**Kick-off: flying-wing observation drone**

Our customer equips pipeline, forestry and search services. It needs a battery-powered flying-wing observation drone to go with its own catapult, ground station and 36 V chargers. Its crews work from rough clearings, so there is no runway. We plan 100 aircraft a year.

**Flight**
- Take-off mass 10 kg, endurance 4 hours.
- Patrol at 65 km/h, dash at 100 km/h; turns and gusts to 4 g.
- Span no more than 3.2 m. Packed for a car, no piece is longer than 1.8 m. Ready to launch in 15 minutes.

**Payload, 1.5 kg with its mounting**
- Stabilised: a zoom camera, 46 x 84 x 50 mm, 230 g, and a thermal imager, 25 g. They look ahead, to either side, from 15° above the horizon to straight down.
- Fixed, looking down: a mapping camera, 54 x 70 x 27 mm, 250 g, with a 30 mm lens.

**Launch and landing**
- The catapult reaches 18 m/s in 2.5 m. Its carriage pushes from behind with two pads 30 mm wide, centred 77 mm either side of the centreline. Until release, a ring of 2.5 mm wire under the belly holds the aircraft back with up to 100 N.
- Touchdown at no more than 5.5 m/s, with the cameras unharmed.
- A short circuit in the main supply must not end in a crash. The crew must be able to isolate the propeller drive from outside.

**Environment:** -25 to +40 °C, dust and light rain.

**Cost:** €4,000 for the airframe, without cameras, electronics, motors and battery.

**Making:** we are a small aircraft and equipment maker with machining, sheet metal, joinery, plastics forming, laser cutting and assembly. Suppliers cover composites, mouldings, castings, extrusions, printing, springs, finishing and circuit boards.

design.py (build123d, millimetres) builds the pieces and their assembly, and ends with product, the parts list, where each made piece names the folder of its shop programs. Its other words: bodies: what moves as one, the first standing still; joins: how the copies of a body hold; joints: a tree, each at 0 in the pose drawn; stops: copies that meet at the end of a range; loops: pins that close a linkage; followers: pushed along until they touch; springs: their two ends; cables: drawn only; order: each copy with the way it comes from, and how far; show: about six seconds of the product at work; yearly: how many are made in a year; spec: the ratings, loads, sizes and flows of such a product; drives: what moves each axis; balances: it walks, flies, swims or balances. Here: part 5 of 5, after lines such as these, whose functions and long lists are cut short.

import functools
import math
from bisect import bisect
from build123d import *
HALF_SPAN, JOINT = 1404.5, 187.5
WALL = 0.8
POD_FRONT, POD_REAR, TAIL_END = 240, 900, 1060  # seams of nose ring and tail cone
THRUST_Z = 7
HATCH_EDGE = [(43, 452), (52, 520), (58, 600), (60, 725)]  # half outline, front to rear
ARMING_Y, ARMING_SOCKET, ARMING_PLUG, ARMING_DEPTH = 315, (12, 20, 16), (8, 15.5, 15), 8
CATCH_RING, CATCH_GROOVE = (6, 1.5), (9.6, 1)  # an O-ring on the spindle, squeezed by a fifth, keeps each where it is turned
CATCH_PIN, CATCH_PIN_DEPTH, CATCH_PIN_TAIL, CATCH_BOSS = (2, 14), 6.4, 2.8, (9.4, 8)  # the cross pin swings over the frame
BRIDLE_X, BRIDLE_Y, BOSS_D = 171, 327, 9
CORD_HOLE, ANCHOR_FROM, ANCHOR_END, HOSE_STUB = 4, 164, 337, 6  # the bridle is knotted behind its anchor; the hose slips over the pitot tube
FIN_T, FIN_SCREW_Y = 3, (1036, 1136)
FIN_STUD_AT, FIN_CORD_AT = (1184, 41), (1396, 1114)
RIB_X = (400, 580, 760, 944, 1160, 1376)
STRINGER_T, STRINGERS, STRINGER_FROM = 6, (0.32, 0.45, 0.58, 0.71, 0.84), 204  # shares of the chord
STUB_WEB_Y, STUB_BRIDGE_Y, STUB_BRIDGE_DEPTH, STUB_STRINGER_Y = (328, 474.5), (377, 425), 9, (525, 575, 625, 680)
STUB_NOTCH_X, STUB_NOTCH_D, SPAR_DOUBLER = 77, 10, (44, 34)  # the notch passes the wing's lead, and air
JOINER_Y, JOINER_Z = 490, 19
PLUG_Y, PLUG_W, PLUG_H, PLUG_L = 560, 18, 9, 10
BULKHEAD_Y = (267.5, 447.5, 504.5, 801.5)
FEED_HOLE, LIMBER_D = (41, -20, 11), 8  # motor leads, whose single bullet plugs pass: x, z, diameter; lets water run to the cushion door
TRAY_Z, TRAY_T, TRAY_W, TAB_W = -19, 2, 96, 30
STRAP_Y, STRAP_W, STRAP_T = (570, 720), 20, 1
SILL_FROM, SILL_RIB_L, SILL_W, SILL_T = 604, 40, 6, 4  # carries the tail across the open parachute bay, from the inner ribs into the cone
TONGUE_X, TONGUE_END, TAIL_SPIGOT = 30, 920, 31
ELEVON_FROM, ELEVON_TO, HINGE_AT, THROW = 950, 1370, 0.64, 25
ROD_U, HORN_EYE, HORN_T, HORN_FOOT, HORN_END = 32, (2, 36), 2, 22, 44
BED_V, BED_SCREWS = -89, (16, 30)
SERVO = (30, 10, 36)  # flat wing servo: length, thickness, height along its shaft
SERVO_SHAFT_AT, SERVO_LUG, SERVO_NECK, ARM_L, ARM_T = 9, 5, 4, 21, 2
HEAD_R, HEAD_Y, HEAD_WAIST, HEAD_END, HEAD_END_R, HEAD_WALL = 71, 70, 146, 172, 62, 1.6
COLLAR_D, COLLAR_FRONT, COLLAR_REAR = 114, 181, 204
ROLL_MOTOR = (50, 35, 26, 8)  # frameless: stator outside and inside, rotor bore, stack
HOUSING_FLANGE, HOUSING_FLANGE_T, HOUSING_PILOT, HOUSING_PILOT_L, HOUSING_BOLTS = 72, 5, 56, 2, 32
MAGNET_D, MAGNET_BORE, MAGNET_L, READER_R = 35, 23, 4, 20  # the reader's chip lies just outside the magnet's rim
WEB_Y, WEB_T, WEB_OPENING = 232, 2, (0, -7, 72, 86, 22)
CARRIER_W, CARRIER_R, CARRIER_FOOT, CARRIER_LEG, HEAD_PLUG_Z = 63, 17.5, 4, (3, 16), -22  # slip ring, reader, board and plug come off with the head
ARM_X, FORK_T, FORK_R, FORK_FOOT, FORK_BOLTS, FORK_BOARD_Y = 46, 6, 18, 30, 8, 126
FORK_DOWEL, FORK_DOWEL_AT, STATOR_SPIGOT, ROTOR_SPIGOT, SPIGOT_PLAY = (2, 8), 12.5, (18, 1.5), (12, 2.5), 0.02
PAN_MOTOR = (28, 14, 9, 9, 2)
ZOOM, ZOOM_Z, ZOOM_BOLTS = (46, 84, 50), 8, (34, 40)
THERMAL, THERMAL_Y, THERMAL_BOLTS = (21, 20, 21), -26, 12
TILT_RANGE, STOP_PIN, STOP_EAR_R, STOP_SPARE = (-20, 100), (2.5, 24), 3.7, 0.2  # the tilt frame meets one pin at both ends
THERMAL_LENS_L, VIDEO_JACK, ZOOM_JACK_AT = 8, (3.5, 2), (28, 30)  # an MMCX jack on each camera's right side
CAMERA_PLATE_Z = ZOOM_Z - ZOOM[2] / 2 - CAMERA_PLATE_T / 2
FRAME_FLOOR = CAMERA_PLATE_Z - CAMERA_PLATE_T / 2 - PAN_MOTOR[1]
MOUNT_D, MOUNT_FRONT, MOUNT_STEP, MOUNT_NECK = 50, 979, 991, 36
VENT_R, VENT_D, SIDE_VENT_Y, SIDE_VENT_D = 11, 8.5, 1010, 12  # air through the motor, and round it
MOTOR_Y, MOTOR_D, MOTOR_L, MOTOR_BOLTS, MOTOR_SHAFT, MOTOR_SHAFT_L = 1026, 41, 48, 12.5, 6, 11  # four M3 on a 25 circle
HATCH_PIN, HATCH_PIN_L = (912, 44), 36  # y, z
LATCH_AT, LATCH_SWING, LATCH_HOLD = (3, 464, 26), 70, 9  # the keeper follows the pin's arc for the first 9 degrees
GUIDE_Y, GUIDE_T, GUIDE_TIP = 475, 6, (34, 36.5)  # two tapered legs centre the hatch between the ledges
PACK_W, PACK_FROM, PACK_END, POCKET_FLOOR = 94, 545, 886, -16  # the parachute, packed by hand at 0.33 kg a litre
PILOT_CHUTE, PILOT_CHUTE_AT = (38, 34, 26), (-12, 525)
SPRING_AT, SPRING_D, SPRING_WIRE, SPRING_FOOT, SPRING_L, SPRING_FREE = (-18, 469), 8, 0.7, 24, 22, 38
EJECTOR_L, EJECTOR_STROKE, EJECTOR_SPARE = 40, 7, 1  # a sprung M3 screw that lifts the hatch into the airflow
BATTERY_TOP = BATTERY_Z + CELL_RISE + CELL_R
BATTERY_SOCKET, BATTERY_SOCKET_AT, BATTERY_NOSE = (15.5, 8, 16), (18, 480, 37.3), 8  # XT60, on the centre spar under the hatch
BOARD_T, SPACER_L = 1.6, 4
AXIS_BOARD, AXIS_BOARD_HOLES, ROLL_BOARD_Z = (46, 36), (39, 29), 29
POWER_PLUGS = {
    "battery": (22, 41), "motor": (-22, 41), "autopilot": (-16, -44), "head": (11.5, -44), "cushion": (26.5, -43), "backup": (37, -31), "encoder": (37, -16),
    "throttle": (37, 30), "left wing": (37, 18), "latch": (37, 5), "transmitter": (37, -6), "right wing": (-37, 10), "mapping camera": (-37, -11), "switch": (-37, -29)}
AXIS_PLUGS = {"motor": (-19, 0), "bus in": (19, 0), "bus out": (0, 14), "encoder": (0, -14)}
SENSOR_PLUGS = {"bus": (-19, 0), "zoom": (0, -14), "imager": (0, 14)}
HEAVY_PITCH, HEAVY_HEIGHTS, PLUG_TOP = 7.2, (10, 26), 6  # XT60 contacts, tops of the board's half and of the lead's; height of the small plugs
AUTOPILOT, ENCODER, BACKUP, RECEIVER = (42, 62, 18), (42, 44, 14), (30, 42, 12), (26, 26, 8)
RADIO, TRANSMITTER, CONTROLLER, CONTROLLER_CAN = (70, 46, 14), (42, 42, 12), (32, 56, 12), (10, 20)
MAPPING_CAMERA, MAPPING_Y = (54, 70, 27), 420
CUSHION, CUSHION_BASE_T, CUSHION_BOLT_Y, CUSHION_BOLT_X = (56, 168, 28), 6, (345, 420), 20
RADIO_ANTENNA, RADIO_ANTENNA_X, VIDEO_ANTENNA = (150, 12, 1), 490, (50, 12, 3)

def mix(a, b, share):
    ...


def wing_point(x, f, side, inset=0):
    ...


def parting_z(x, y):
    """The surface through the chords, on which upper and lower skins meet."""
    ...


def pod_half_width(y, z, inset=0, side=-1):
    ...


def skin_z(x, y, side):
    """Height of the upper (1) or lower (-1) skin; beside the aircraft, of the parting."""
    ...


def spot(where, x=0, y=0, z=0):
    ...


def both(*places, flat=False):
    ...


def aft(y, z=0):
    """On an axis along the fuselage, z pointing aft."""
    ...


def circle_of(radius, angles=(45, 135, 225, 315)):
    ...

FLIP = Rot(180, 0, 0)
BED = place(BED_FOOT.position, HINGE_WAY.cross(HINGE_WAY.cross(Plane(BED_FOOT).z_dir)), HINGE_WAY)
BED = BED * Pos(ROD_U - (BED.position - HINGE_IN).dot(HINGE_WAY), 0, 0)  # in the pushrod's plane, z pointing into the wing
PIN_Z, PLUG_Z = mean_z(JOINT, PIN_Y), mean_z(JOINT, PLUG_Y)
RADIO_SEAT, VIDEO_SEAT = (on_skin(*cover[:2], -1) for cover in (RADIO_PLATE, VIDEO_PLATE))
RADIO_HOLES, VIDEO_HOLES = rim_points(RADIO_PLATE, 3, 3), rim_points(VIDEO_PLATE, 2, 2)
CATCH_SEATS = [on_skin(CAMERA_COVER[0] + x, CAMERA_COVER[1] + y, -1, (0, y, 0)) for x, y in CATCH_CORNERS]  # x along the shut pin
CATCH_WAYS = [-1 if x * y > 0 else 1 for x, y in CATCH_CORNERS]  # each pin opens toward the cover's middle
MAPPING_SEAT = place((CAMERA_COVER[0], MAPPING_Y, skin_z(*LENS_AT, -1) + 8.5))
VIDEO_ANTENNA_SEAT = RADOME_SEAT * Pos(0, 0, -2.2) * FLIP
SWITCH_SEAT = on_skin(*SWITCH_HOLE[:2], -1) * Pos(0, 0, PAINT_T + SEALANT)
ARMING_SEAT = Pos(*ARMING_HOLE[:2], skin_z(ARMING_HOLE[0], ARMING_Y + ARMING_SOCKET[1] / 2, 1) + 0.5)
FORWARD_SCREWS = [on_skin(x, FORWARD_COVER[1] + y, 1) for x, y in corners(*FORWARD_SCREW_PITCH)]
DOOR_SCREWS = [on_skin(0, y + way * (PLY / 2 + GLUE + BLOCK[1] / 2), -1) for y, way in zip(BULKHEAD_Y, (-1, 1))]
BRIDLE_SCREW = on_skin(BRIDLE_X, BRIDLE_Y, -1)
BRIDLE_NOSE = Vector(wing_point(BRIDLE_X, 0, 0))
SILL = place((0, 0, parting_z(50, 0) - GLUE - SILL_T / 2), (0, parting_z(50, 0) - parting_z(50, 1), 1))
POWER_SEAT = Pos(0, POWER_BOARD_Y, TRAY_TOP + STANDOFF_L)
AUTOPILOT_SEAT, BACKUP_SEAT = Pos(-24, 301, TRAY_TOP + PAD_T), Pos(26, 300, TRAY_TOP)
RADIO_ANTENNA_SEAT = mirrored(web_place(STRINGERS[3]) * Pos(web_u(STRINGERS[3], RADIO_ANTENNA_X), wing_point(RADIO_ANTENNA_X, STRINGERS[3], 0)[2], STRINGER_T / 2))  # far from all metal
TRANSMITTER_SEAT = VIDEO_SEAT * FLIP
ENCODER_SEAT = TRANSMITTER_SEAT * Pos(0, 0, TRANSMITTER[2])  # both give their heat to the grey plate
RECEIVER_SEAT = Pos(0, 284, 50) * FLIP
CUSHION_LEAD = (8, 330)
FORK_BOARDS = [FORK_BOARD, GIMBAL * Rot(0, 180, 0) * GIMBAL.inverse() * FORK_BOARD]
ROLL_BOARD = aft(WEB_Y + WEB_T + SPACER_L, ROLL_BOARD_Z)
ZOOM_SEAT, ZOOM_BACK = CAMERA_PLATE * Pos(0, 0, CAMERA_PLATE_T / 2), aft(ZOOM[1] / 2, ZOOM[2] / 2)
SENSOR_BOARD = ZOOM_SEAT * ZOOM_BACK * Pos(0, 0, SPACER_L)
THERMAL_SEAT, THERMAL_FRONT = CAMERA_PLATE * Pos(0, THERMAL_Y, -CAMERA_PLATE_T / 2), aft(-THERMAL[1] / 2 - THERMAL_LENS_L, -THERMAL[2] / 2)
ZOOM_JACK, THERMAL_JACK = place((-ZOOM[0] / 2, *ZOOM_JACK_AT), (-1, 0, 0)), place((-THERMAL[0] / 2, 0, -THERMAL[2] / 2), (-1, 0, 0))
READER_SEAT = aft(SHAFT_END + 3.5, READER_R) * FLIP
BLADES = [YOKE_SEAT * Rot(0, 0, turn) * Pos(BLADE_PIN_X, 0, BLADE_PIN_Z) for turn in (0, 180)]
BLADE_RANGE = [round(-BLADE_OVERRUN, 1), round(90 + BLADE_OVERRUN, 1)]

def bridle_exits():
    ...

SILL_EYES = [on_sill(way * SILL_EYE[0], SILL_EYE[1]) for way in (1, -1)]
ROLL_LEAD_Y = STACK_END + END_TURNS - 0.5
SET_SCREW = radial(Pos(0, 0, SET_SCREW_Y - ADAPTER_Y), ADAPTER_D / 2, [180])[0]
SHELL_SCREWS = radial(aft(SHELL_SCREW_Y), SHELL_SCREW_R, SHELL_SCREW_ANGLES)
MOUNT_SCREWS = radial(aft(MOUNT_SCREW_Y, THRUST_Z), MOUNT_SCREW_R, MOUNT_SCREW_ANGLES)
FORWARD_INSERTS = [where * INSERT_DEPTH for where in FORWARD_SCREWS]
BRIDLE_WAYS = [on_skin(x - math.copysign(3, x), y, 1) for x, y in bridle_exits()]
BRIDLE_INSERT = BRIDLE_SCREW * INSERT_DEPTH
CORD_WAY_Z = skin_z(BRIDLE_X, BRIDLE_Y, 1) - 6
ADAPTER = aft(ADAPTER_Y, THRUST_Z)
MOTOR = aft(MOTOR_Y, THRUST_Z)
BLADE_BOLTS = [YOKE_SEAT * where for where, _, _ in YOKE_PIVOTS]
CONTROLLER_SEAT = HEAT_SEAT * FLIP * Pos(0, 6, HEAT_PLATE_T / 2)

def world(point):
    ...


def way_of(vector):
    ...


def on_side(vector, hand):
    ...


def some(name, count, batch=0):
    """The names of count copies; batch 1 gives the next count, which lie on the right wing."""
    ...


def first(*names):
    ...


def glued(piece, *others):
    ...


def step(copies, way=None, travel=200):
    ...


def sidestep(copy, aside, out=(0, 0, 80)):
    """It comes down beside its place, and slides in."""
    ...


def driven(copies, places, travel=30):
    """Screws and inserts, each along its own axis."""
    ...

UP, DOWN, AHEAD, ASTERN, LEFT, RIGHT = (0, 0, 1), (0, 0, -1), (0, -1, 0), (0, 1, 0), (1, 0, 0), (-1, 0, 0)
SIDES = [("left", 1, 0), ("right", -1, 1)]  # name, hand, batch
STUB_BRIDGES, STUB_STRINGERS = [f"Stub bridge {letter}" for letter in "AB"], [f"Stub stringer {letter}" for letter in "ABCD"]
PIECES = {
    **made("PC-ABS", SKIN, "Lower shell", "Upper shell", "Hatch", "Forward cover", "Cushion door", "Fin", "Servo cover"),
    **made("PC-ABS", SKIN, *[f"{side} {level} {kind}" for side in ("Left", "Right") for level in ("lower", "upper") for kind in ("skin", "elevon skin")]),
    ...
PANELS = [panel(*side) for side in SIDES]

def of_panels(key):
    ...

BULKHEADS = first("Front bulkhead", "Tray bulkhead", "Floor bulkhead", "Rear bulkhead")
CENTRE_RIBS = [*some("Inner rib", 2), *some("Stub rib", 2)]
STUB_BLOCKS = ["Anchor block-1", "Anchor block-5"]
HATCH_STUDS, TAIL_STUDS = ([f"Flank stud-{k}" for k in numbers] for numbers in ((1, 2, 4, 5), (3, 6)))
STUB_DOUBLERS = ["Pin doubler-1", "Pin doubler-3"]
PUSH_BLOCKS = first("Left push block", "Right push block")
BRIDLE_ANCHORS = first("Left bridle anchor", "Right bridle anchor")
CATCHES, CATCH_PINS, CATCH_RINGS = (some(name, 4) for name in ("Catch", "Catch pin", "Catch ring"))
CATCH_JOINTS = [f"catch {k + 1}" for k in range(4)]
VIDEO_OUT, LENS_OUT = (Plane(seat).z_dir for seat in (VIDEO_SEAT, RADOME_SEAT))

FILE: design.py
def stub(k):
    """Joins of one stub's torsion box."""
    inner, outer, front, rear = (f"{name}-{k + 1}" for name in ("Inner rib", "Stub rib", "Bridle web", "Stub web"))
    bridges, stringers = ([f"{name}-{k + 1}" for name in names] for names in (STUB_BRIDGES, STUB_STRINGERS))
    doublers = some("Spar doubler", 2, k)
    return [
        *glued("Lower shell-1", front, rear, *stringers), *glued("Upper shell-1", inner, outer, front, rear, *bridges, *stringers),
        *glued(inner, doublers[0], front, *bridges, "Sill-1", PUSH_BLOCKS[k]), *glued(outer, doublers[1], *bridges, STUB_DOUBLERS[k], BRIDLE_ANCHORS[k], f"Wing socket-{k + 1}"),
        *glued(front, BRIDLE_ANCHORS[k]), *glued(rear, *doublers), *glued("Centre spar-1", inner, outer, *doublers)]


BODIES = {
    "airframe": [],
    "head": [
        *first("Roll shaft", "Roll rotor", "Front bearing inner ring", "Rear bearing inner ring", "Ring nut", "Encoder magnet", "Slip ring rotor", "Drive sleeve"),
        *first("Backplate", "Head shell", "Visor", "Belly pane", "Tilt stator", "Tilt bearing outer ring", "Stop pin", "Head ring", "Vent plug", "Desiccant"), *some("Fork dowel", 4),
        "Axis board-2", "Axis board-3", *some("Fork arm", 2), *some("Flange screw", 4), *some("Fork screw", 4), *some("Fork board spacer", 8), *some("Fork board screw", 8), *some("Tilt stator screw", 4), *some("Shell screw", 6)],
    "tilt frame": [*first("Tilt frame", "Tilt rotor", "Trunnion", "Cable bush", "Tilt bearing inner ring", "Pan stator"), *some("Tilt rotor screw", 4), *some("Pan stator screw", 4)],
    "cameras": [
        *first("Pan rotor", "Camera plate", "Zoom camera", "Corrector", "Thermal imager", "Imager corrector", "Sensor board"),
        *some("Pan rotor screw", 4), *some("Imager screw", 2), *some("Zoom camera screw", 4), *some("Sensor board spacer", 4), *some("Sensor board screw", 4)],
    "propeller": [*first("Motor rotor", "Propeller adapter", "Set screw", "Drive pin", "Yoke", "Spinner"), *some("Blade bolt", 2), *some("Blade nut", 2)],
    "first blade": ["Blade-1"],
    "second blade": ["Blade-2"],
    "latch": ["Servo arm-3", "Latch pin-1"],
    "hatch": [*first("Hatch", "Hinge leaf", "Keeper"), *HATCH_STUDS],
    "ejector": first("Ejector screw", "Ejector washer", "Ejector nut"),
    "camera cover": [*first("Camera cover", "Mapping camera", "Lens hood", "Radome", "Video antenna"), *CATCH_RINGS],
    **{name: [catch, pin] for name, catch, pin in zip(CATCH_JOINTS, CATCHES, CATCH_PINS)},
    **PANELS[0]["bodies"], **PANELS[1]["bodies"],
}

JOINS = [
    # epoxy
    *glued("Lower shell-1", *BULKHEADS, *CENTRE_RIBS, *BRIDLE_ANCHORS, *PUSH_BLOCKS, "Sill-1"),
    *glued("Lower shell-1", *first("Upper shell", "Nose ring", "Tail cone", "Battery floor", "Hook post", "Door frame", "Camera frame", "Video frame", "Heat plate")),
    *glued("Upper shell-1", *STUB_BLOCKS, *BRIDLE_ANCHORS, *PUSH_BLOCKS, *first("Front bulkhead", "Nose ring", "Deck frame")),
    *stub(0), *stub(1), *glued("Tray-1", *BULKHEADS[:2]), *glued("Battery floor-1", "Floor bulkhead-1", "Hook post-1", "Keel plate-1"), *glued("Sill-1", "Rear bulkhead-1", "Tail cone-1"),
    *glued("Tray bulkhead-1", "Latch bracket-1", "Striker-2"), *glued("Front bulkhead-1", "Striker-1"), *glued("Latch bracket-1", "Centre spar-1", "Battery socket-1"),
    *glued("Camera cover-1", "Lens hood-1", "Radome-1"), *glued("Left bridle anchor-1", "Pitot tube-1"), *glued("Tail cone-1", "Motor ring-1"),
    *glued("Hatch-1", "Hinge leaf-1", "Keeper-1"),  # the keeper is bonded while it sits on the shut latch, which sets it
    *glued("Slip ring carrier-1", "Encoder reader-1", "Head plug-1"), *glued("Nose ring-1", "Head socket-1"), *glued("Ring nut-1", "Encoder magnet-1"), *glued("Arming socket-1", "Inner rib-2", "Upper shell-1"),
    *[[catch, pin, "glue"] for catch, pin in zip(CATCHES, CATCH_PINS)],
    # silicone sealant
    *glued("Head shell-1", "Visor-1", "Belly pane-1"), *glued("Visor-1", "Belly pane-1"), *glued("Lower shell-1", "Main switch-1"), *glued("Tail cone-1", "Hatch pin-1"),
    *glued("Zoom camera-1", "Corrector-1"), *glued("Thermal imager-1", "Imager corrector-1"),
    # adhesive tape, which peels off for a change; it conducts heat under controller and encoder
    *glued("Tray-1", "Autopilot pad-1", "Backup battery-1"), *glued("Autopilot pad-1", "Autopilot-1"), *glued("Battery floor-1", "Battery mat-1"),
    *glued("Video transmitter-1", "Video encoder-1"), *glued("Deck frame-1", *first("Satellite receiver", "Deck seal", "Hatch seal")), *glued("Heat plate-1", "Motor controller-1"),
    *glued("Camera cover-1", "Mapping camera-1", "Video antenna-1"), *glued("Battery-1", "Battery handle-1"),  # the handle is taped round the cells, under the sleeve
    *glued("Hatch-1", *HATCH_STUDS), *glued("Tail cone-1", *TAIL_STUDS), *glued("Backplate-1", "Desiccant-1"), *glued("Collar-1", "Dust ring-1"),
    # retaining compound
    *glued("Collar-1", "Front bearing outer ring-1"), *glued("Roll shaft-1", "Front bearing inner ring-1", "Roll rotor-1"), *glued("Roll housing-1", "Rear bearing outer ring-1", "Roll stator-1"),
    *glued("Fork arm-1", "Stop pin-1"), *glued("Fork arm-2", "Tilt bearing outer ring-1"), *glued("Trunnion-1", "Tilt bearing inner ring-1", "Tilt frame-1"),
    *glued("Propeller adapter-1", "Motor rotor-1", "Drive pin-1"), *glued("Servo arm-3", "Latch pin-1"), *[join for k in range(2) for join in glued(f"Fork arm-{k + 1}", *some("Fork dowel", 2, k))],
    # thread lock on what is set or turns
    *glued("Hook post-1", "Launch hook-1"), *glued("Roll shaft-1", "Ring nut-1"), *glued("Propeller adapter-1", "Spinner-1"),  # the drive pin, not the spinner, carries the torque
    # knurled inserts, melted in
    *[[a, b, "press"] for a, b in zip(some("Bridle insert", 2), BRIDLE_ANCHORS)],
    *[[insert, host, "press"] for name, host in (("Deck insert", "Deck frame-1"), ("Collar insert", "Nose ring-1")) for insert in some(name, 4)],
    *[[f"{name} plug-1", f"{name} socket-1", "press"] for name in ("Arming", "Battery")],  # held by their sprung contacts and pulled by hand
    *[["Drive sleeve-1", other, "press"] for other in first("Roll shaft", "Slip ring rotor")], ["Vent plug-1", "Backplate-1", "press"], ["Cable bush-1", "Trunnion-1", "press"],
    *[[a, b, "magnet"] for a, b in zip(some("Door magnet", 2), some("Striker", 2))],
    *[[strap, "Battery-1", "tie"] for strap in some("Battery strap", 2)],  # closed by hook and loop round battery and floor
    *[["Parachute-1", bed, "rests"] for bed in (*some("Battery strap", 2), "Sill-1")], ["Pilot chute-1", "Battery-1", "rests"],
    *of_panels("joins"),
]

JOINTS = [
    {"name": "roll", "type": "hinge", "on": "airframe", "moves": "head", "at": world((0, COLLAR_FRONT, 0)), "axis": [0, 1, 0], "range": [-180, 180]},
    {"name": "tilt", "type": "hinge", "on": "head", "moves": "tilt frame", "at": world((0, HEAD_Y, 0)), "axis": [1, 0, 0], "range": list(TILT_RANGE)},
    {"name": "pan", "type": "hinge", "on": "tilt frame", "moves": "cameras", "at": world((0, HEAD_Y, CAMERA_PLATE_Z)), "axis": [0, 0, 1], "range": [-4, 4]},
    {"name": "propeller", "type": "hinge", "on": "airframe", "moves": "propeller", "at": world(MOTOR.position), "axis": [0, -1, 0]},  # clockwise from behind
    *[{"name": f"{name} blade", "type": "hinge", "on": "propeller", "moves": f"{name} blade", "at": world(where.position), "axis": way_of(-Plane(where).y_dir), "range": BLADE_RANGE, "holds_by": "load"} for name, where in zip(("first", "second"), BLADES)],
    {"name": "latch", "type": "hinge", "on": "airframe", "moves": "latch", "at": world(LATCH_AT), "axis": [1, 0, 0], "range": [0, LATCH_SWING]},
    # The airflow swings the hatch up and off its pin; on its lanyard it throws the pilot chute, which draws the parachute out and stretches its lines.
    {"name": "hatch", "type": "hinge", "on": "airframe", "moves": "hatch", "at": world((0, *HATCH_PIN)), "axis": [-1, 0, 0], "range": [0, 90], "after": {"latch": LATCH_SWING}, "holds_by": "load", "lifts_off": True},
    {"name": "ejector", "type": "slide", "on": "airframe", "moves": "ejector", "at": world((*SPRING_AT, SPRING_FOOT)), "axis": [0, 0, 1], "range": [-EJECTOR_SPARE, EJECTOR_STROKE]},
    {"name": "camera cover", "type": "slide", "on": "airframe", "moves": "camera cover", "at": world(MAPPING_SEAT.position), "axis": [0, 0, -1], "range": [0, 45], "comes_out": True,
     "after": {name: 90 for name in CATCH_JOINTS}, "holds_by": first("Catch pin", "Camera frame")},  # unlatched, it drops into the hand
    *[{"name": name, "type": "hinge", "on": "camera cover", "moves": name, "at": world(seat.position), "axis": way_of(Plane(seat).z_dir * way), "range": [0, 90], "holds_by": [ring, catch]}
      for name, seat, way, ring, catch in zip(CATCH_JOINTS, CATCH_SEATS, CATCH_WAYS, CATCH_RINGS, CATCHES)],
    *of_panels("joints"),
]

ORDER = [
    step("Lower shell-1"),
    step([*first("Camera frame", "Video frame", "Door frame"), "Heat plate-1"], UP), step("Motor controller-1", UP), step("Main switch-1", Plane(SWITCH_SEAT).z_dir),
    {"group": "tray", "steps": [
        step("Tray-1"), step(some("Power board spacer", 4), UP), step(some("Power board nut", 4), DOWN), step(first("Autopilot pad", "Backup battery"), UP), step("Autopilot-1", UP),
        step("Front bulkhead-1", AHEAD), step("Tray bulkhead-1", ASTERN), step("Striker-1", AHEAD), step("Striker-2", ASTERN)]},
    step("@tray", UP),
    {"group": "floor", "steps": [step("Battery floor-1"), step("Floor bulkhead-1", AHEAD), step("Keel plate-1", DOWN), step("Hook post-1", DOWN), step("Battery mat-1", UP)]},
    step("@floor", UP), step("Rear bulkhead-1", UP),
    {"group": "centre spar", "steps": [
        step("Centre spar-1"),
        *[step(copy, (hand, 0, 0), 260) for _, hand, k in SIDES for copy in (f"Inner rib-{k + 1}", *some("Spar doubler", 2, k), f"Stub rib-{k + 1}", f"Wing socket-{k + 1}")], step(STUB_DOUBLERS, UP)]},
    step("@centre spar", UP), step(PUSH_BLOCKS, UP),
    *[entry for (side, _, k), anchor in zip(SIDES, BRIDLE_ANCHORS) for entry in (
        {"group": f"{side} anchor", "steps": [step(anchor), *driven([f"Bridle insert-{k + 1}"], both(BRIDLE_INSERT)[k:])]}, step(f"@{side} anchor", UP))],
    *driven(some("Bridle screw", 2), both(BRIDLE_SCREW)),
    {"group": "latch", "steps": [step("Latch bracket-1"), step(["Servo case-3", "Servo arm-3"], UP), step(some("Servo screw", 2, 2), UP), step("Battery socket-1", UP),
                                 step("Hatch spring-1", UP), step("Ejector washer-1", UP), step("Ejector screw-1", UP), step("Ejector nut-1", DOWN), step("Keeper-1", UP), step("Latch pin-1", RIGHT, 9)]},
    step("@latch", UP),
    {"group": "nose", "steps": [step("Nose ring-1"), step(some("Collar insert", 4), AHEAD), step("Head socket-1", ASTERN)]},
    step("@nose", AHEAD),
    {"group": "tail", "steps": [
        step("Tail cone-1"),
        {"group": "motor", "steps": [step("Motor mount-1"), step(first("Motor stator", "Motor rotor"), ASTERN), step(some("Motor screw", 4), AHEAD)]},
        step("@motor", AHEAD, 260), *driven(some("Mount screw", 6), MOUNT_SCREWS),
        step("Propeller adapter-1", ASTERN), step("Set screw-1", Plane(ADAPTER * SET_SCREW).z_dir, 40), step("Drive pin-1", ASTERN), step("Motor ring-1", ASTERN)]},
    step("@tail", UP), sidestep("Sill-1", Plane(SILL).y_dir * (POD_REAR - TONGUE_END - 4)),
    {"group": "mapping camera", "steps": [
        step("Camera cover-1"), *driven(CATCH_RINGS, CATCH_SEATS), *driven(CATCHES, CATCH_SEATS), step(["Mapping camera-1", "Video antenna-1"], UP), step("Lens hood-1", DOWN), step("Radome-1", LENS_OUT)]},
    step("@mapping camera", DOWN), *[sidestep(pin, Plane(seat).x_dir * (CATCH_PIN_TAIL + CATCH_RING[0] / 2 + 0.4)) for pin, seat in zip(CATCH_PINS, CATCH_SEATS)],
    step([copy for name in ("Bridle web", "Stub web", *STUB_BRIDGES, *STUB_STRINGERS) for copy in some(name, 2)], UP),
    {"group": "upper shell", "steps": [
        step("Upper shell-1"), step(["Deck frame-1", *STUB_BLOCKS], DOWN), *driven(some("Deck insert", 4), FORWARD_INSERTS), step("Satellite receiver-1", DOWN)]},
    step("@upper shell", UP), step("Arming socket-1", UP), step(first("Deck seal", "Hatch seal"), UP), step("Pitot tube-1", AHEAD),
    {"group": "roll drive", "steps": [
        step("Collar-1"), step(first("Front bearing outer ring", "Front bearing inner ring"), AHEAD), step("Dust ring-1", AHEAD), step("Roll shaft-1", AHEAD), step("Roll rotor-1", ASTERN),
        {"group": "roll housing", "steps": [step("Roll housing-1"), step("Roll stator-1", AHEAD)]}, step("@roll housing", ASTERN), step(some("Housing screw", 4), AHEAD),
        step(first("Rear bearing outer ring", "Rear bearing inner ring"), ASTERN), step("Ring nut-1", ASTERN), step("Encoder magnet-1", ASTERN),
        {"group": "slip ring", "steps": [
            step("Slip ring carrier-1"), step("Encoder reader-1", AHEAD), step("Head plug-1", ASTERN), step(first("Slip ring body", "Slip ring rotor"), ASTERN), step(some("Slip ring screw", 2), ASTERN), step("Drive sleeve-1", AHEAD)]},
        step("@slip ring", ASTERN), step(some("Carrier screw", 4), ASTERN), step("Axis board-1", ASTERN), step(some("Roll board screw", 4), ASTERN)]},
    step("@roll drive", AHEAD), step(some("Collar screw", 4), AHEAD),
    {"group": "fork", "steps": [  # feet, flange and all screws on the backplate are set in anaerobic sealant
        step("Backplate-1"), step("Head ring-1", AHEAD),
        *[entry for side, hand, k in SIDES for entry in (
            {"group": f"{side} arm", "steps": [step(f"Fork arm-{k + 1}"), step(some("Fork dowel", 2, k), ASTERN), *[step(copies, (-hand, 0, 0)) for copies in (some("Fork board spacer", 4, k), f"Axis board-{k + 2}", some("Fork board screw", 4, k))]]},
            step(f"@{side} arm", AHEAD))],
        step(some("Fork screw", 4), ASTERN)]},
    step("@fork", AHEAD), step(some("Flange screw", 4), AHEAD), step(first("Vent plug", "Desiccant"), AHEAD),
    {"group": "cameras", "steps": [
        step("Tilt frame-1"), step(first("Tilt stator", "Tilt rotor"), LEFT), step(some("Tilt rotor screw", 4), RIGHT, 20),
        {"group": "camera plate", "steps": [
            step(first("Pan stator", "Pan rotor")), step("Camera plate-1", UP), step(some("Pan rotor screw", 4), UP), step("Thermal imager-1", DOWN), step(some("Imager screw", 2), UP),
            step("Zoom camera-1", UP), step(some("Zoom camera screw", 4), DOWN), step(first("Corrector", "Imager corrector"), AHEAD),
            step(some("Sensor board spacer", 4), ASTERN), step("Sensor board-1", ASTERN), step(some("Sensor board screw", 4), ASTERN)]},
        step("@camera plate", AHEAD), step(some("Pan stator screw", 4), DOWN)]},
    sidestep("@cameras", (-STATOR_SPIGOT[1] - 0.5, 0, 0), (0, -200, 0)), step([*some("Tilt stator screw", 4), "Stop pin-1"], LEFT), step(first("Tilt bearing outer ring", "Tilt bearing inner ring"), RIGHT), step("Trunnion-1", RIGHT), step("Cable bush-1", RIGHT),
    {"group": "head shell", "steps": [step("Head shell-1"), step("Visor-1", AHEAD), step("Belly pane-1", DOWN)]},
    step("@head shell", AHEAD, 260), *driven(some("Shell screw", 6), SHELL_SCREWS),
    {"group": "transmitter", "steps": [step("Video plate-1"), step("Video transmitter-1", -VIDEO_OUT), step(some("Transmitter screw", 4), VIDEO_OUT), step("Video encoder-1", -VIDEO_OUT)]},
    step("@transmitter", VIDEO_OUT), step(some("Video plate screw", len(VIDEO_HOLES)), VIDEO_OUT),
    step(first("Air cushion", "Cushion base"), DOWN), step(some("Cushion screw", 4), UP),
    {"put": ["Power board-1"], "path": [[0, 0, 20], [0, -10, 0], [0, 0, 120]]}, step(some("Power board screw", 4), UP),  # it passes ahead of the deck's rear bosses
    {"group": "door", "steps": [step("Cushion door-1"), step(some("Door magnet", 2), UP), *driven(some("Door screw", 2), DOOR_SCREWS)]}, step("@door", DOWN),
    step("Launch hook-1", DOWN),
    step(first("Battery", "Battery handle"), UP), *[{"put": [strap], "in_place": "threaded"} for strap in some("Battery strap", 2)], step("Battery plug-1", ASTERN, 15), step(first("Parachute", "Pilot chute"), UP),
    {"group": "hatch", "steps": [step("Hatch-1"), step("Hinge leaf-1", DOWN)]},
    step("@hatch", UP), step("Hatch pin-1", LEFT, 60), step(some("Flank stud", 3), RIGHT), step(some("Flank stud", 3, 1), LEFT),
    step("Forward cover-1", UP), *driven(some("Deck screw", 4), FORWARD_SCREWS),
    *of_panels("order"),
    {"group": "propeller", "steps": [step("Yoke-1"), step(some("Blade", 2), ASTERN), *driven(some("Blade bolt", 2), BLADE_BOLTS), step(some("Blade nut", 2), -Plane(BLADE_BOLTS[0]).z_dir)]},
    step("@propeller", ASTERN), step("Spinner-1", ASTERN), step("Arming plug-1", UP),
]


def cable(d, finish, *runs):
    """A cable through points on the airframe; a body's name among them moves those that follow onto that body."""
    body, marks = "airframe", []
    for entry in runs:
        if isinstance(entry, str):
            body = entry
        else:
            marks.append((body, Vector(entry)))
    points = [point for _, point in marks]
    legs = [(b - a).normalized() for a, b in zip(points, points[1:])]
    return {"d": d, "finish": finish, "through": [[body, world(point), way_of(a + b)] for (body, point), a, b in zip(marks, [legs[0], *legs], [*legs, legs[-1]])]}


def plugged(board, at, height=PLUG_TOP, along=0, rise=9):
    """The top of a plug on a board, and a point above it."""
    return [spot(board, at[0], at[1] + along, BOARD_T + z) for z in (height, height + rise)]


def power(name, **more):
    return plugged(POWER_SEAT, POWER_PLUGS[name], **more)


def axis(board, name):
    return plugged(board, AXIS_PLUGS[name], height=4)[0]


def end_of(seat, size, way):
    """The socket in one end of a cased unit, and a point outside it."""
    return [spot(seat, 0, way * (size[1] / 2 + out), size[2] / 2) for out in (-2, 5)]


def in_wing(x, share, hand=1):
    return on_side(Vector(wing_point(x, share, 0)), hand)


def over_skin(x, y, d):
    return x, y, skin_z(x, y, 1) + d / 2 + 0.1


def wing_leads(side, hand):
    centre = [(48, 412, 18), (60, 424, 23), (72, 442, 16), (76, 460, 5), *[(STUB_NOTCH_X, y, 0.5) for y in (STUB_WEB_Y[1], JOINER_Y, STUB_STRINGER_Y[0])], (90, 543, 5), (125, 556, 12), (160, PLUG_Y, PLUG_Z), (JOINT - PLUG_L, PLUG_Y, PLUG_Z)]
    servo = [spot(BED, u - ROD_U, v - BED_V, w) for u, v, w in ((-14, -46, 12), (-9, -72, 12), (2, -93, 11), (18, -98, 8), (44, -98.5, 8), (55, -102, 9), (63.5, -98, 10.5), (65, -91, 10.5))]
    panel = [Vector(JOINT + PLUG_L, PLUG_Y, PLUG_Z), Vector(JOINT + 35, PLUG_Y + 6, PLUG_Z + 3), *[in_wing(x, sum(STRINGERS[1:3]) / 2) for x in (300, *RIB_X[:3], RIB_X[3] - 20, RIB_X[3])], *servo]
    return [cable(2.5, WIRE, *power(f"{side} wing", rise=8), *[on_side(Vector(p), hand) for p in centre]), cable(2.5, WIRE, *[on_side(p, hand) for p in panel])]


def feed(hand, dx=0, dz=0):
    """Under the centre spar and beside the battery, through the holes of two bulkheads."""
    x, z = hand * (FEED_HOLE[0] + dx), FEED_HOLE[1] + dz
    return [(x, BULKHEAD_Y[2] - 16, z + 2), (x, BULKHEAD_Y[2] + 4, z), (x, STRAP_Y[0], z), (x, STRAP_Y[1], z), (x, BULKHEAD_Y[3] - 2, z)]


def heavy(name, pole):
    """From an XT60 on the board up through its mated plug; plus lies inboard."""
    x, y = POWER_PLUGS[name]
    return [spot(POWER_SEAT, x - math.copysign(HEAVY_PITCH / 2, x) * pole, y, BOARD_T + z) for z in HEAVY_HEIGHTS]


def to_controller(pole):
    return [*feed(-1, 0.5 - pole, -1.9 * pole), (-33, 816 - 3 * pole, -22 - pole), spot(CONTROLLER_SEAT, -CONTROLLER[0] / 2, -4 * pole - 10, 9)]


def phase_lead(finish, x, angle):
    """From the controller into the motor mount, and out by a side vent to the motor's base."""
    way = [(4, MOUNT_FRONT), (5, SIDE_VENT_Y - 14), (MOUNT_NECK / 2 - 2, SIDE_VENT_Y - 1), (MOUNT_NECK / 2 + 2.6, SIDE_VENT_Y + 7), (MOTOR_D / 2 - 0.5, MOTOR_Y + 1)]
    return cable(3, finish, spot(CONTROLLER_SEAT, x, CONTROLLER[1] / 2 - 2, 6), (x, 885, -22), (x, 940, -4), *[spot(aft(y, THRUST_Z) * Rot(0, 0, angle), r) for r, y in way])


def cords(hand):
    """A front leg of the parachute's bridle, taped over the wing; a rear leg, spliced into the sill's eye; the cord along the hatch's seam; the fin's tether."""
    exit_x, exit_y = bridle_exits()[0]
    bridle = [(BRIDLE_X, ANCHOR_END + 2, CORD_WAY_Z), (BRIDLE_X, BRIDLE_Y + 3, CORD_WAY_Z), (BRIDLE_X, BRIDLE_Y, CORD_WAY_Z + 2.5), Vector(over_skin(BRIDLE_X - 0.5, BRIDLE_Y + 0.5, 2)), *[over_skin(x, y, 2.6) for x, y in ((165, 333), (141, 357), (118, 384), (104, 405), (92, 425), (81, 443), (70, 456), (exit_x + 9, exit_y))],
              over_skin(exit_x + 2.5, exit_y, 1), *[spot(BRIDLE_WAYS[0], u, 0, -2.2) for u in (1, -8)], (30, exit_y + 8, 46), (28, GUIDE_Y + 8, 44.5), (34, 510, 42), (34, PACK_FROM, 38)]
    rear = [spot(SILL, *tuple(SILL_EYES[0])[:2], z) for z in (-SILL_T / 2 - 3, 0, SILL_T / 2 + 1)]
    seam = [over_skin(mix(x0, x1, k / 4) + 0.6, mix(y0, y1, k / 4), 2.2) for (x0, y0), (x1, y1) in zip(HATCH_EDGE, HATCH_EDGE[1:]) for k in range(4)]
    flank = [(pod_half_width(y, parting_z(50, y)) + 1, y, parting_z(50, y)) for y in (740, 790, 835, 880)]
    x, y = FIN_CORD_AT
    tether = [(x, y, skin_z(x, y, 1) - 2), (x, y, skin_z(x, y, 1) + 6), (x + 1, y + 8, 22), (x + 2, y + 36, 38), (HALF_SPAN - 3, FIN_STUD_AT[0] - 4.5, FIN_STUD_AT[1])]
    return [cable(d, finish, *[on_side(Vector(p), hand) for p in points]) for d, finish, points in (
        (2, "#c0504a fabric", bridle), (3, "#c0504a fabric", rear), (1.4, "#3a3a3c fabric", [*seam, over_skin(60, 707, 2.6), *flank]), (1, "#8a8a8c fabric", tether))]


WIRE, RED_WIRE, GREY_WIRE, COAX, CORD = "black rubber", "red rubber", "grey rubber", "#b08d57 plastic", "#8a8a8c fabric"
POLES = [(RED_WIRE, 1), (WIRE, -1)]
BATTERY_POLES = [(finish, Vector(BATTERY_SOCKET_AT) - Vector(pole * HEAVY_PITCH / 2, 0, 0)) for finish, pole in POLES]
TILT_BOARD, PAN_BOARD = FORK_BOARDS
TRUNNION_MOUTH, SLIP_RING_FRONT = -ARM_X - FORK_T - 1.5, WEB_Y + WEB_T - 18


def through_trunnion(dy, dz):
    """Out through the arm's window and round into the trunnion, in a lane dy and dz off its axis."""
    loop = [(-43, 96 - dy, dz), (-50, 94.5 - dy, dz), (-59 + dy / 2, 89 - dy, dz), (-64 + dy, 79, dz), (-60 + dy / 2, HEAD_Y + 1.5 + dy, dz)]
    return [*loop, (TRUNNION_MOUTH, HEAD_Y + dy, dz), "tilt frame", (-31, HEAD_Y + dy, dz)]


def to_cameras(x, z, dy, dz):
    """From the slip ring through the roll shaft, x and z off its axis, past the pan board and through the trunnion."""
    high = dz + math.copysign(5, z)
    return ["head", (x, SLIP_RING_FRONT, z), (x, 200, z), (x, 170, 1.4 * z), (-8, 155, high), (-26, 140, high), (-33, 122, high), (-34, 108, (high + dz) / 2), (-37, 100 - dy, dz), *through_trunnion(dy, dz)]


def to_pan_motor(dy, dz):
    return [*through_trunnion(dy, dz), (-26.5, HEAD_Y + dy, -1), (-24.8, HEAD_Y + dy, -6), (-25.2, HEAD_Y + dy, -22), (-21, HEAD_Y + dy, -29), (-PAN_MOTOR[0] / 2, HEAD_Y + dy, FRAME_FLOOR + 3)]


def to_tilt_motor(dz):
    return [(42, 96, dz), (50, 93.5, dz), (57, 88, dz), (57, 79, dz), (52, 75.5, dz), (ARM_X + STATOR_SPIGOT[1], 75.5, dz)]


def from_head_plug(hand, x, dz=0):
    """Forward from the head's plug, and back through a hole of the carrier."""
    ((hole_x, hole_z),), y, z = circle_of(HOUSING_BOLTS, [-45]), WEB_Y + WEB_T - PLUG_L, HEAD_PLUG_Z + dz
    return [(x * hand, y, z), (hand * (x + 4), y - 6, z), (hand * (hole_x - 4), y - 5, z), (hand * hole_x, y + 4, hole_z + dz), (hand * hole_x, y + 14, hole_z + dz)]


def to_slip_ring(dz=0):
    return [*from_head_plug(-1, 3, dz), (-17, 252, dz - 14), (-6, 258, dz - 3), (0, 254, dz), (0, WEB_Y + WEB_T + 14, dz)]


def into_head_socket(x):
    return [(x, BULKHEAD_Y[0] + 4, 0), (x, 259, -11), (x, 251, HEAD_PLUG_Z + 1.5), (x, WEB_Y + WEB_T + 0.2 + PLUG_L, HEAD_PLUG_Z)]


def motor_plug(board):
    """It lies flat, with its mouth at the board's edge."""
    return spot(board, -AXIS_BOARD[0] / 2, AXIS_PLUGS["motor"][1], BOARD_T + 1)


def jack(where):
    return [spot(where, z=VIDEO_JACK[1] + out) for out in (3, 0)]


def sensor(name):
    return plugged(SENSOR_BOARD, SENSOR_PLUGS[name], height=4)[0]

# Rails, all made on the power board from the 36 V battery (42 V full, 60 A through its own protection); a 7 A fuse in a holder feeds the converters:
#   36 V, 25 A  battery > board, with a 43 V surge clamp > arming plug > 52 V motor controller with its capacitors > three phases of the propeller motor; 14 AWG
#   12 V, 5 A   the head alone, on doubled pins, limited by its converter and not by a fuse: all three axes stalled and both cameras draw 4.8 A
#   12 V, 5 A   video encoder, transmitter, mapping camera and the backup battery's charger
#   8.1 V, 5 A  what is made for two lithium cells (7.4 V, 8.4 V at most): each wing behind its own 3 A fuse, with its servo on a three-core lead, the right one with the radio
#   safe bus    from the 8.1 V rail or the backup battery, each through a diode: latch servo and cushion blower, each behind a 2 A fuse, and the 5 V converter
#   5 V, 2 A    autopilot and satellite receiver; the sensor board makes its own 5 V for the thermal imager
# The backup battery is charged on the board (0.1 A up to 7.9 V, while its thermistor allows). The autopilot reads its voltage, and lets it onto the safe bus
# only from arming until after the landing, so that it carries nothing while the main battery is out.
# Roll, tilt and pan motor each hang on the bridge of one axis board (1 A, 2.5 A peak), which also reads that axis's encoder; stalled, they draw 2.5, 1 and 0.86 A.
# The sensor board's gyro, on the zoom camera, steers them over a CAN bus, ended in the autopilot, and commands both cameras.
# Each camera's video has a 75 ohm micro-coaxial lead of its own: jack > trunnion > slip ring (HD-SDI on its coaxial channel, composite on two ways) > coaxial
# contacts of the head's plug > encoder > transmitter > antenna behind the radome. The radio has its own antenna in the wing.
# The autopilot gives the servo and throttle pulses, fires the mapping camera, reads its exposure and switches the blower. One pole of the main switch
# enables the converters, the other connects the backup battery. Pulling the arming plug, from outside, cuts the propeller drive, which brakes
# electrically; there is no other brake or stop button. Sockets of different use differ in family or number of ways.
# Cooling air enters by the hatch's inlet, runs down the tail cone, passes through the motor and round it, and leaves by the ring's mouth.
CABLES = [
    *[cable(3.6, finish, (x, 538, BATTERY_TOP), (x, 522, z - 2.5), (x, y + BATTERY_SOCKET[2] + BATTERY_NOSE, z)) for finish, (x, y, z) in BATTERY_POLES],
    *[cable(3.6, finish, (x, y, z), (x + 1, 455, z + 0.5), (x + 3, 441, z), heavy("battery", pole)[-1] + Vector(0, 4, 14), *heavy("battery", pole)[::-1]) for (finish, (x, y, z)), (_, pole) in zip(BATTERY_POLES, POLES)],
    cable(3.6, RED_WIRE, *heavy("motor", 1), (-19, 421, 29), (-24, 405, 35), (-38, 364, 33), (-48, 332, 27), (-60, 318, 25), (-67, 318, 28), spot(ARMING_SEAT, 0, HEAVY_PITCH / 2, -ARMING_SOCKET[2])),
    cable(3.6, RED_WIRE, spot(ARMING_SEAT, 0, -HEAVY_PITCH / 2, -ARMING_SOCKET[2]), (-67, 310, 27), (-60, 311, 22.5), (-50, 324, 15), (-47, 350, 10), (-46, 420, 6), (-40, BULKHEAD_Y[1], -3), *to_controller(1)),
    cable(3.6, WIRE, *heavy("motor", -1), (-27, 429, 28), (-33, 441, 31), (-38, 455, 23), (-41, 467, 0), *to_controller(-1)),
    cable(2, GREY_WIRE, *power("throttle", height=4, rise=8), (37, 428, 4), (37, BULKHEAD_Y[1], -4), *feed(1), (33, 816, -22), spot(CONTROLLER_SEAT, CONTROLLER[0] / 2, -10, 9)),
    phase_lead(RED_WIRE, -4, 180), phase_lead(WIRE, 0, 90), phase_lead("yellow rubber", 4, 0),
    *wing_leads("left", 1), *wing_leads("right", -1),
    cable(2.5, WIRE, *power("latch", rise=10), (36, 406, 20), (35, 430, 26), (35, LATCH_AT[1] + SERVO_SHAFT_AT - SERVO[0], LATCH_AT[2])),
    cable(2.5, GREY_WIRE, (-JOINT - PLUG_L, PLUG_Y - 4, PLUG_Z), (-225, 554, 11), (-250, 547, 8), (-272, 546, 6), *end_of(RADIO_SEAT * FLIP, RADIO, -1)[::-1]),
    cable(2, COAX, *end_of(RADIO_SEAT * FLIP, RADIO, 1), (-288, 632, 6), *[in_wing(x, sum(STRINGERS[2:4]) / 2, -1) for x in (330, RIB_X[0], RADIO_ANTENNA_X - 30)], spot(RADIO_ANTENNA_SEAT, z=RADIO_ANTENNA[2])),
    cable(2.5, GREY_WIRE, *power("transmitter", rise=10), (48, 380, 21), (62, 384, 25), (90, 366, 24), (118, 346, 24), (133, 346, 18), spot(TRANSMITTER_SEAT, 0, 2 - TRANSMITTER[1] / 2, 6.5)),
    cable(2.5, GREY_WIRE, *power("mapping camera", rise=10), (-48, 382, 21), (-60, 396, 26), (-76, 424, 24), (-86, 420, 36), (-84, 388, 36), "camera cover", (-110, 374, 30), *end_of(MAPPING_SEAT, MAPPING_CAMERA, -1)[::-1]),
    cable(2, GREY_WIRE, *power("switch", rise=10), (-42, 340, 18), (-46, 312, 27), (-60, 299, 29), (-80, 303, 29), spot(SWITCH_SEAT, z=-15), spot(SWITCH_SEAT, z=-8)),
    cable(2, WIRE, *power("cushion", height=10, rise=7), (21, 334, 12), (12, 330, 5), (*CUSHION_LEAD, -6), (*CUSHION_LEAD, TRAY_Z - TRAY_T / 2)),
    cable(3.5, GREY_WIRE, *power("autopilot", rise=11), (-18, 334, 14), (-20, 325, 12), spot(AUTOPILOT_SEAT, 3, 22, AUTOPILOT[2])),
    cable(2, WIRE, *power("encoder", rise=8), (42, 361, 16), (50, 351, 26), (62, 349, 29), (100, 344, 29), (128, 349, 27), spot(ENCODER_SEAT, -4, 2 - ENCODER[1] / 2, 7)),
    cable(1.6, GREY_WIRE, *end_of(ENCODER_SEAT, ENCODER, 1), spot(ENCODER_SEAT, 0, ENCODER[1] / 2 + 9, 0), *[spot(TRANSMITTER_SEAT, 0, TRANSMITTER[1] / 2 + out, 7.5) for out in (5, -2)]),
    *[cable(d, finish, *power("backup", along=along, rise=5), (35 + dx, 343, 7), (31 + dx, 332, 1), (26 + dx, 327, -9), spot(BACKUP_SEAT, dx, BACKUP[1] / 2 - 2, BACKUP[2] / 2))
      for d, finish, along, dx in ((1.6, RED_WIRE, -4, -2), (1.6, WIRE, 0, 0), (1.2, GREY_WIRE, 4, 2))],  # both poles, and the thermistor's pair
    cable(2, WIRE, *end_of(RECEIVER_SEAT, RECEIVER, -1), (-8, 310, 38), (-28, 318, 20), spot(AUTOPILOT_SEAT, -10, 18, AUTOPILOT[2])),
    cable(2, COAX, spot(TRANSMITTER_SEAT, -7, 2 - TRANSMITTER[1] / 2, 6), (126, 346, 18), (110, 340, 22), (60, 343, 22), (0, 336, 33), (-60, 344, 33), (-76, 352, 34), (-78, 376, 30), (-90, 372, 36),
          "camera cover", (-108, 364, 26), spot(VIDEO_ANTENNA_SEAT, z=VIDEO_ANTENNA[2])),
    cable(4, "clear", (BRIDLE_X, ANCHOR_END + 1, BRIDLE_NOSE.Z), (BRIDLE_X, ANCHOR_END + HOSE_STUB + 2, BRIDLE_NOSE.Z), (162, 351, 31), (146, 344, 36), (110, 339, 37), (60, 344, 37), (32, 324, 31), (0, 301, 24), (-20, 296, 14), spot(AUTOPILOT_SEAT, 0, -6, AUTOPILOT[2])),
    cable(3.5, WIRE, *power("head", rise=9), (9, 328, 14), (4, 296, 11), *into_head_socket(0)),
    cable(3, WIRE, *to_slip_ring()),
    cable(2.5, WIRE, *from_head_plug(1, 3), (24, 250, -8), (22, 254, 16), (19, 250, 28), axis(ROLL_BOARD, "bus in")),
    cable(2.8, WIRE, motor_plug(ROLL_BOARD), (-27, 239.5, 30.5), (-28, 232, 31.7), (-20, 218, 35), (-5, 208, 34), (0, ROLL_LEAD_Y, 28), (0, ROLL_LEAD_Y - 0.5, ROLL_MOTOR[0] / 2 - 1.6)),
    cable(1.6, GREY_WIRE, axis(ROLL_BOARD, "encoder"), (8, 249, 43), (26, 246, 37), (29, 233, 32), (25, 226, 26), (15, 224.5, READER_R + 1), spot(READER_SEAT, 8, 0, 0.8)),
    *[cable(2.8, WIRE, "head", (1.6 * hand, SLIP_RING_FRONT, 0), (1.6 * hand, 200, 0), (2.5 * hand, 170, 0), (9 * hand, 156, 0), (24 * hand, 148, 0), axis(board, "bus in")) for hand, board in zip((1, -1), FORK_BOARDS)],
    cable(2.8, WIRE, "head", motor_plug(TILT_BOARD), *to_tilt_motor(0)),
    cable(1.6, GREY_WIRE, "head", axis(TILT_BOARD, "encoder"), (34, 117, 9), (34.5, 108, 4), (37, 100, 2.5), *to_tilt_motor(2.5)),
    cable(1.6, WIRE, "head", motor_plug(PAN_BOARD), *to_pan_motor(-1.7, 0.5)),
    cable(1.6, GREY_WIRE, "head", axis(PAN_BOARD, "encoder"), (-34, 117, -9), (-35.5, 108, -4), (-38, 100, -1.5), *to_pan_motor(0, -1.5)),
    cable(1.6, GREY_WIRE, *to_cameras(0.8, 2.5, 1.2, 1.2), (-26.5, HEAD_Y + 3, 1), (-25, HEAD_Y + 8, 1), "cameras", (-26, HEAD_Y + 30, 4), (-26.5, HEAD_Y + 48, 8), (-23.5, HEAD_Y + 54.5, 8), sensor("bus")),
    # video of zoom camera and thermal imager: to the slip ring, from it to the head's plug, and from the head's socket to the encoder
    cable(1.2, COAX, *to_cameras(-0.8, 2.7, -0.4, 2.7), (-26.5, HEAD_Y + 1.5, 3.5), (-25.3, HEAD_Y + 8, 6), "cameras", (-27.5, HEAD_Y + 20, 10), *jack(ZOOM_SEAT * ZOOM_JACK)),
    cable(1.2, COAX, *to_cameras(0, -2.7, -2.1, -1.4), (-27.5, HEAD_Y - 2.3, -1.5), (-25.3, HEAD_Y - 4.5, -3), (-25.3, HEAD_Y - 9, -7), "cameras", (-25.5, HEAD_Y - 17, -17), (-22, HEAD_Y - 24, -26), *jack(THERMAL_SEAT * THERMAL_JACK)),
    *[cable(1.2, COAX, *to_slip_ring(dz)) for dz in (2.2, -2.2)],
    *[cable(1.2, COAX, *into_head_socket(4 + k)[::-1], (10 + k, 284, 8), (30, 304, 16 + k), (48, 331, 25 + k), (62, 338, 27 + k), (104, 336, 29 + k), (137 + k, 345, 29 + k), spot(ENCODER_SEAT, 3 + k, 2 - ENCODER[1] / 2, 7)) for k in (0, 2)],
    cable(1.6, GREY_WIRE, "cameras", sensor("zoom"), (0, HEAD_Y + 53.5, 26), (0, HEAD_Y + 49, 29.5), (0, HEAD_Y + ZOOM[1] / 2, 29.5)),
    cable(1.6, GREY_WIRE, "cameras", sensor("imager"), (5, HEAD_Y + 54, -11), (17, HEAD_Y + 44, -21), (23, HEAD_Y + 18, -24), (23, HEAD_Y - 12, -24), (19, HEAD_Y + THERMAL_Y + 2, -29), (THERMAL[0] / 2, HEAD_Y + THERMAL_Y, -30)),
    cable(1, CORD, (0, 290, skin_z(0, 290, -1) + WALL + 0.5), (0, 305, -52), (0, 320, TRAY_Z - TRAY_T / 2 - CUSHION[2])),  # keeps the door on the cushion
    cable(1, CORD, (*PILOT_CHUTE_AT, BATTERY_TOP + PILOT_CHUTE[2]), (-8, 531, 55.5), "hatch", *[(0, y, skin_z(0, y, 1) - 1.4) for y in range(PACK_FROM, 700, 30)]),  # the hatch's lanyard, 1 m long, stowed in loops
    cable(2, CORD, (PILOT_CHUTE_AT[0], PILOT_CHUTE_AT[1] + PILOT_CHUTE[1] / 2, 38), (PILOT_CHUTE_AT[0], PACK_FROM, 38)),  # the pilot chute's line to the canopy's crown
    *cords(1), *cords(-1),
]

product = {
    "name": "Flying-wing observation drone",
    "yearly": 100,
    "balances": True,
    "pieces": PIECES,
    "bodies": BODIES,
    "joins": JOINS,
    "joints": JOINTS,
    "loops": of_panels("loops"),
    "stops": [
        *[{"joint": f"{name} blade", "at": angle, "between": [blade, "Yoke-1"]} for name, blade in zip(("first", "second"), some("Blade", 2)) for angle in BLADE_RANGE],
        *[{"joint": "tilt", "at": angle, "between": first("Tilt frame", "Stop pin")} for angle in TILT_RANGE],
        *[{"joint": name, "at": angle, "between": [pin, "Camera cover-1"]} for name, pin in zip(CATCH_JOINTS, CATCH_PINS) for angle in (0, 90)],
        {"joint": "camera cover", "at": 0, "between": first("Camera cover", "Camera frame")},
        {"joint": "ejector", "at": -EJECTOR_SPARE, "between": first("Ejector washer", "Latch bracket")},
        {"joint": "ejector", "at": EJECTOR_STROKE, "between": first("Ejector nut", "Latch bracket")},
    ],
    "followers": [{"joint": "ejector", "between": first("Ejector screw", "Keeper"), "toward": 1}],
    "springs": [{"copy": "Hatch spring-1", "from": ["airframe", world((*SPRING_AT, SPRING_FOOT))], "to": ["ejector", world((*SPRING_AT, SPRING_FOOT + SPRING_L))]}],
    "drives": [
        {"joint": "roll", "by": first("Roll stator", "Roll rotor"), "rated": 0.25, "peak": 0.7, "speed": 120},
        {"joint": "tilt", "by": first("Tilt stator", "Tilt rotor"), "rated": 0.1, "peak": 0.2, "speed": 120},
        {"joint": "pan", "by": first("Pan stator", "Pan rotor"), "rated": 0.04, "peak": 0.08, "speed": 120},
        {"joint": "propeller", "by": first("Motor stator", "Motor rotor"), "rated": 0.8, "peak": 1.1, "speed": 8000 * 6},
        {"joint": "latch", "by": ["Servo case-3", "Servo arm-3"], "rated": 0.3, "peak": 0.82, "speed": 400},
        *of_panels("drives"),
    ],
    "cables": CABLES,
    "order": ORDER,
    "show": [
        {"move": {"propeller": 360, "left elevon": THROW, "right elevon": THROW, "tilt": 45}, "seconds": 1.2, "steady": True},
        {"move": {"propeller": 720, "left elevon": -THROW, "right elevon": THROW, "roll": 100, "tilt": 90, "pan": 4}, "seconds": 1.2, "steady": True},
        {"move": {"propeller": 1080, "left elevon": THROW, "right elevon": -THROW, "roll": -100, "tilt": 20, "pan": -4}, "seconds": 1.6, "steady": True},
        {"move": {"left elevon": 0, "right elevon": 0, "roll": 0, "tilt": 0, "pan": 0, "first blade": 90, "second blade": 90, "latch": LATCH_SWING}, "seconds": 1},
        {"move": {"hatch": 60}, "seconds": 1},
    ],
    "spec": {
        "size": [2 * (HALF_SPAN + FIN_T), None, None], "grams": 10000, "volts": 36, "run_hours": 4,
        "loads": [  # in flight the aircraft's own inertia takes them up
            {"on": "Launch hook-1", "newtons": 100, "way": [0, 1, 0]},  # full thrust and a gust, on the catapult
            *[{"on": block, "newtons": 325, "way": [0, -1, 0]} for block in PUSH_BLOCKS],  # the catapult: 18 m/s in 2.5 m
            *[{"on": anchor, "newtons": 205, "way": [0, 0, 1]} for anchor in BRIDLE_ANCHORS],  # the four legs share a 10 g opening shock
            *[{"on": "Sill-1", "newtons": 285, "way": [0, 0, 1], "at": world(spot(SILL, eye.X, eye.Y))} for eye in SILL_EYES],
            *[{"on": pin, "newtons": 240, "way": [0, 0, -1]} for pin in some("Incidence pin", 2)],  # in that shock each panel twists about its joiner
        ]},
}
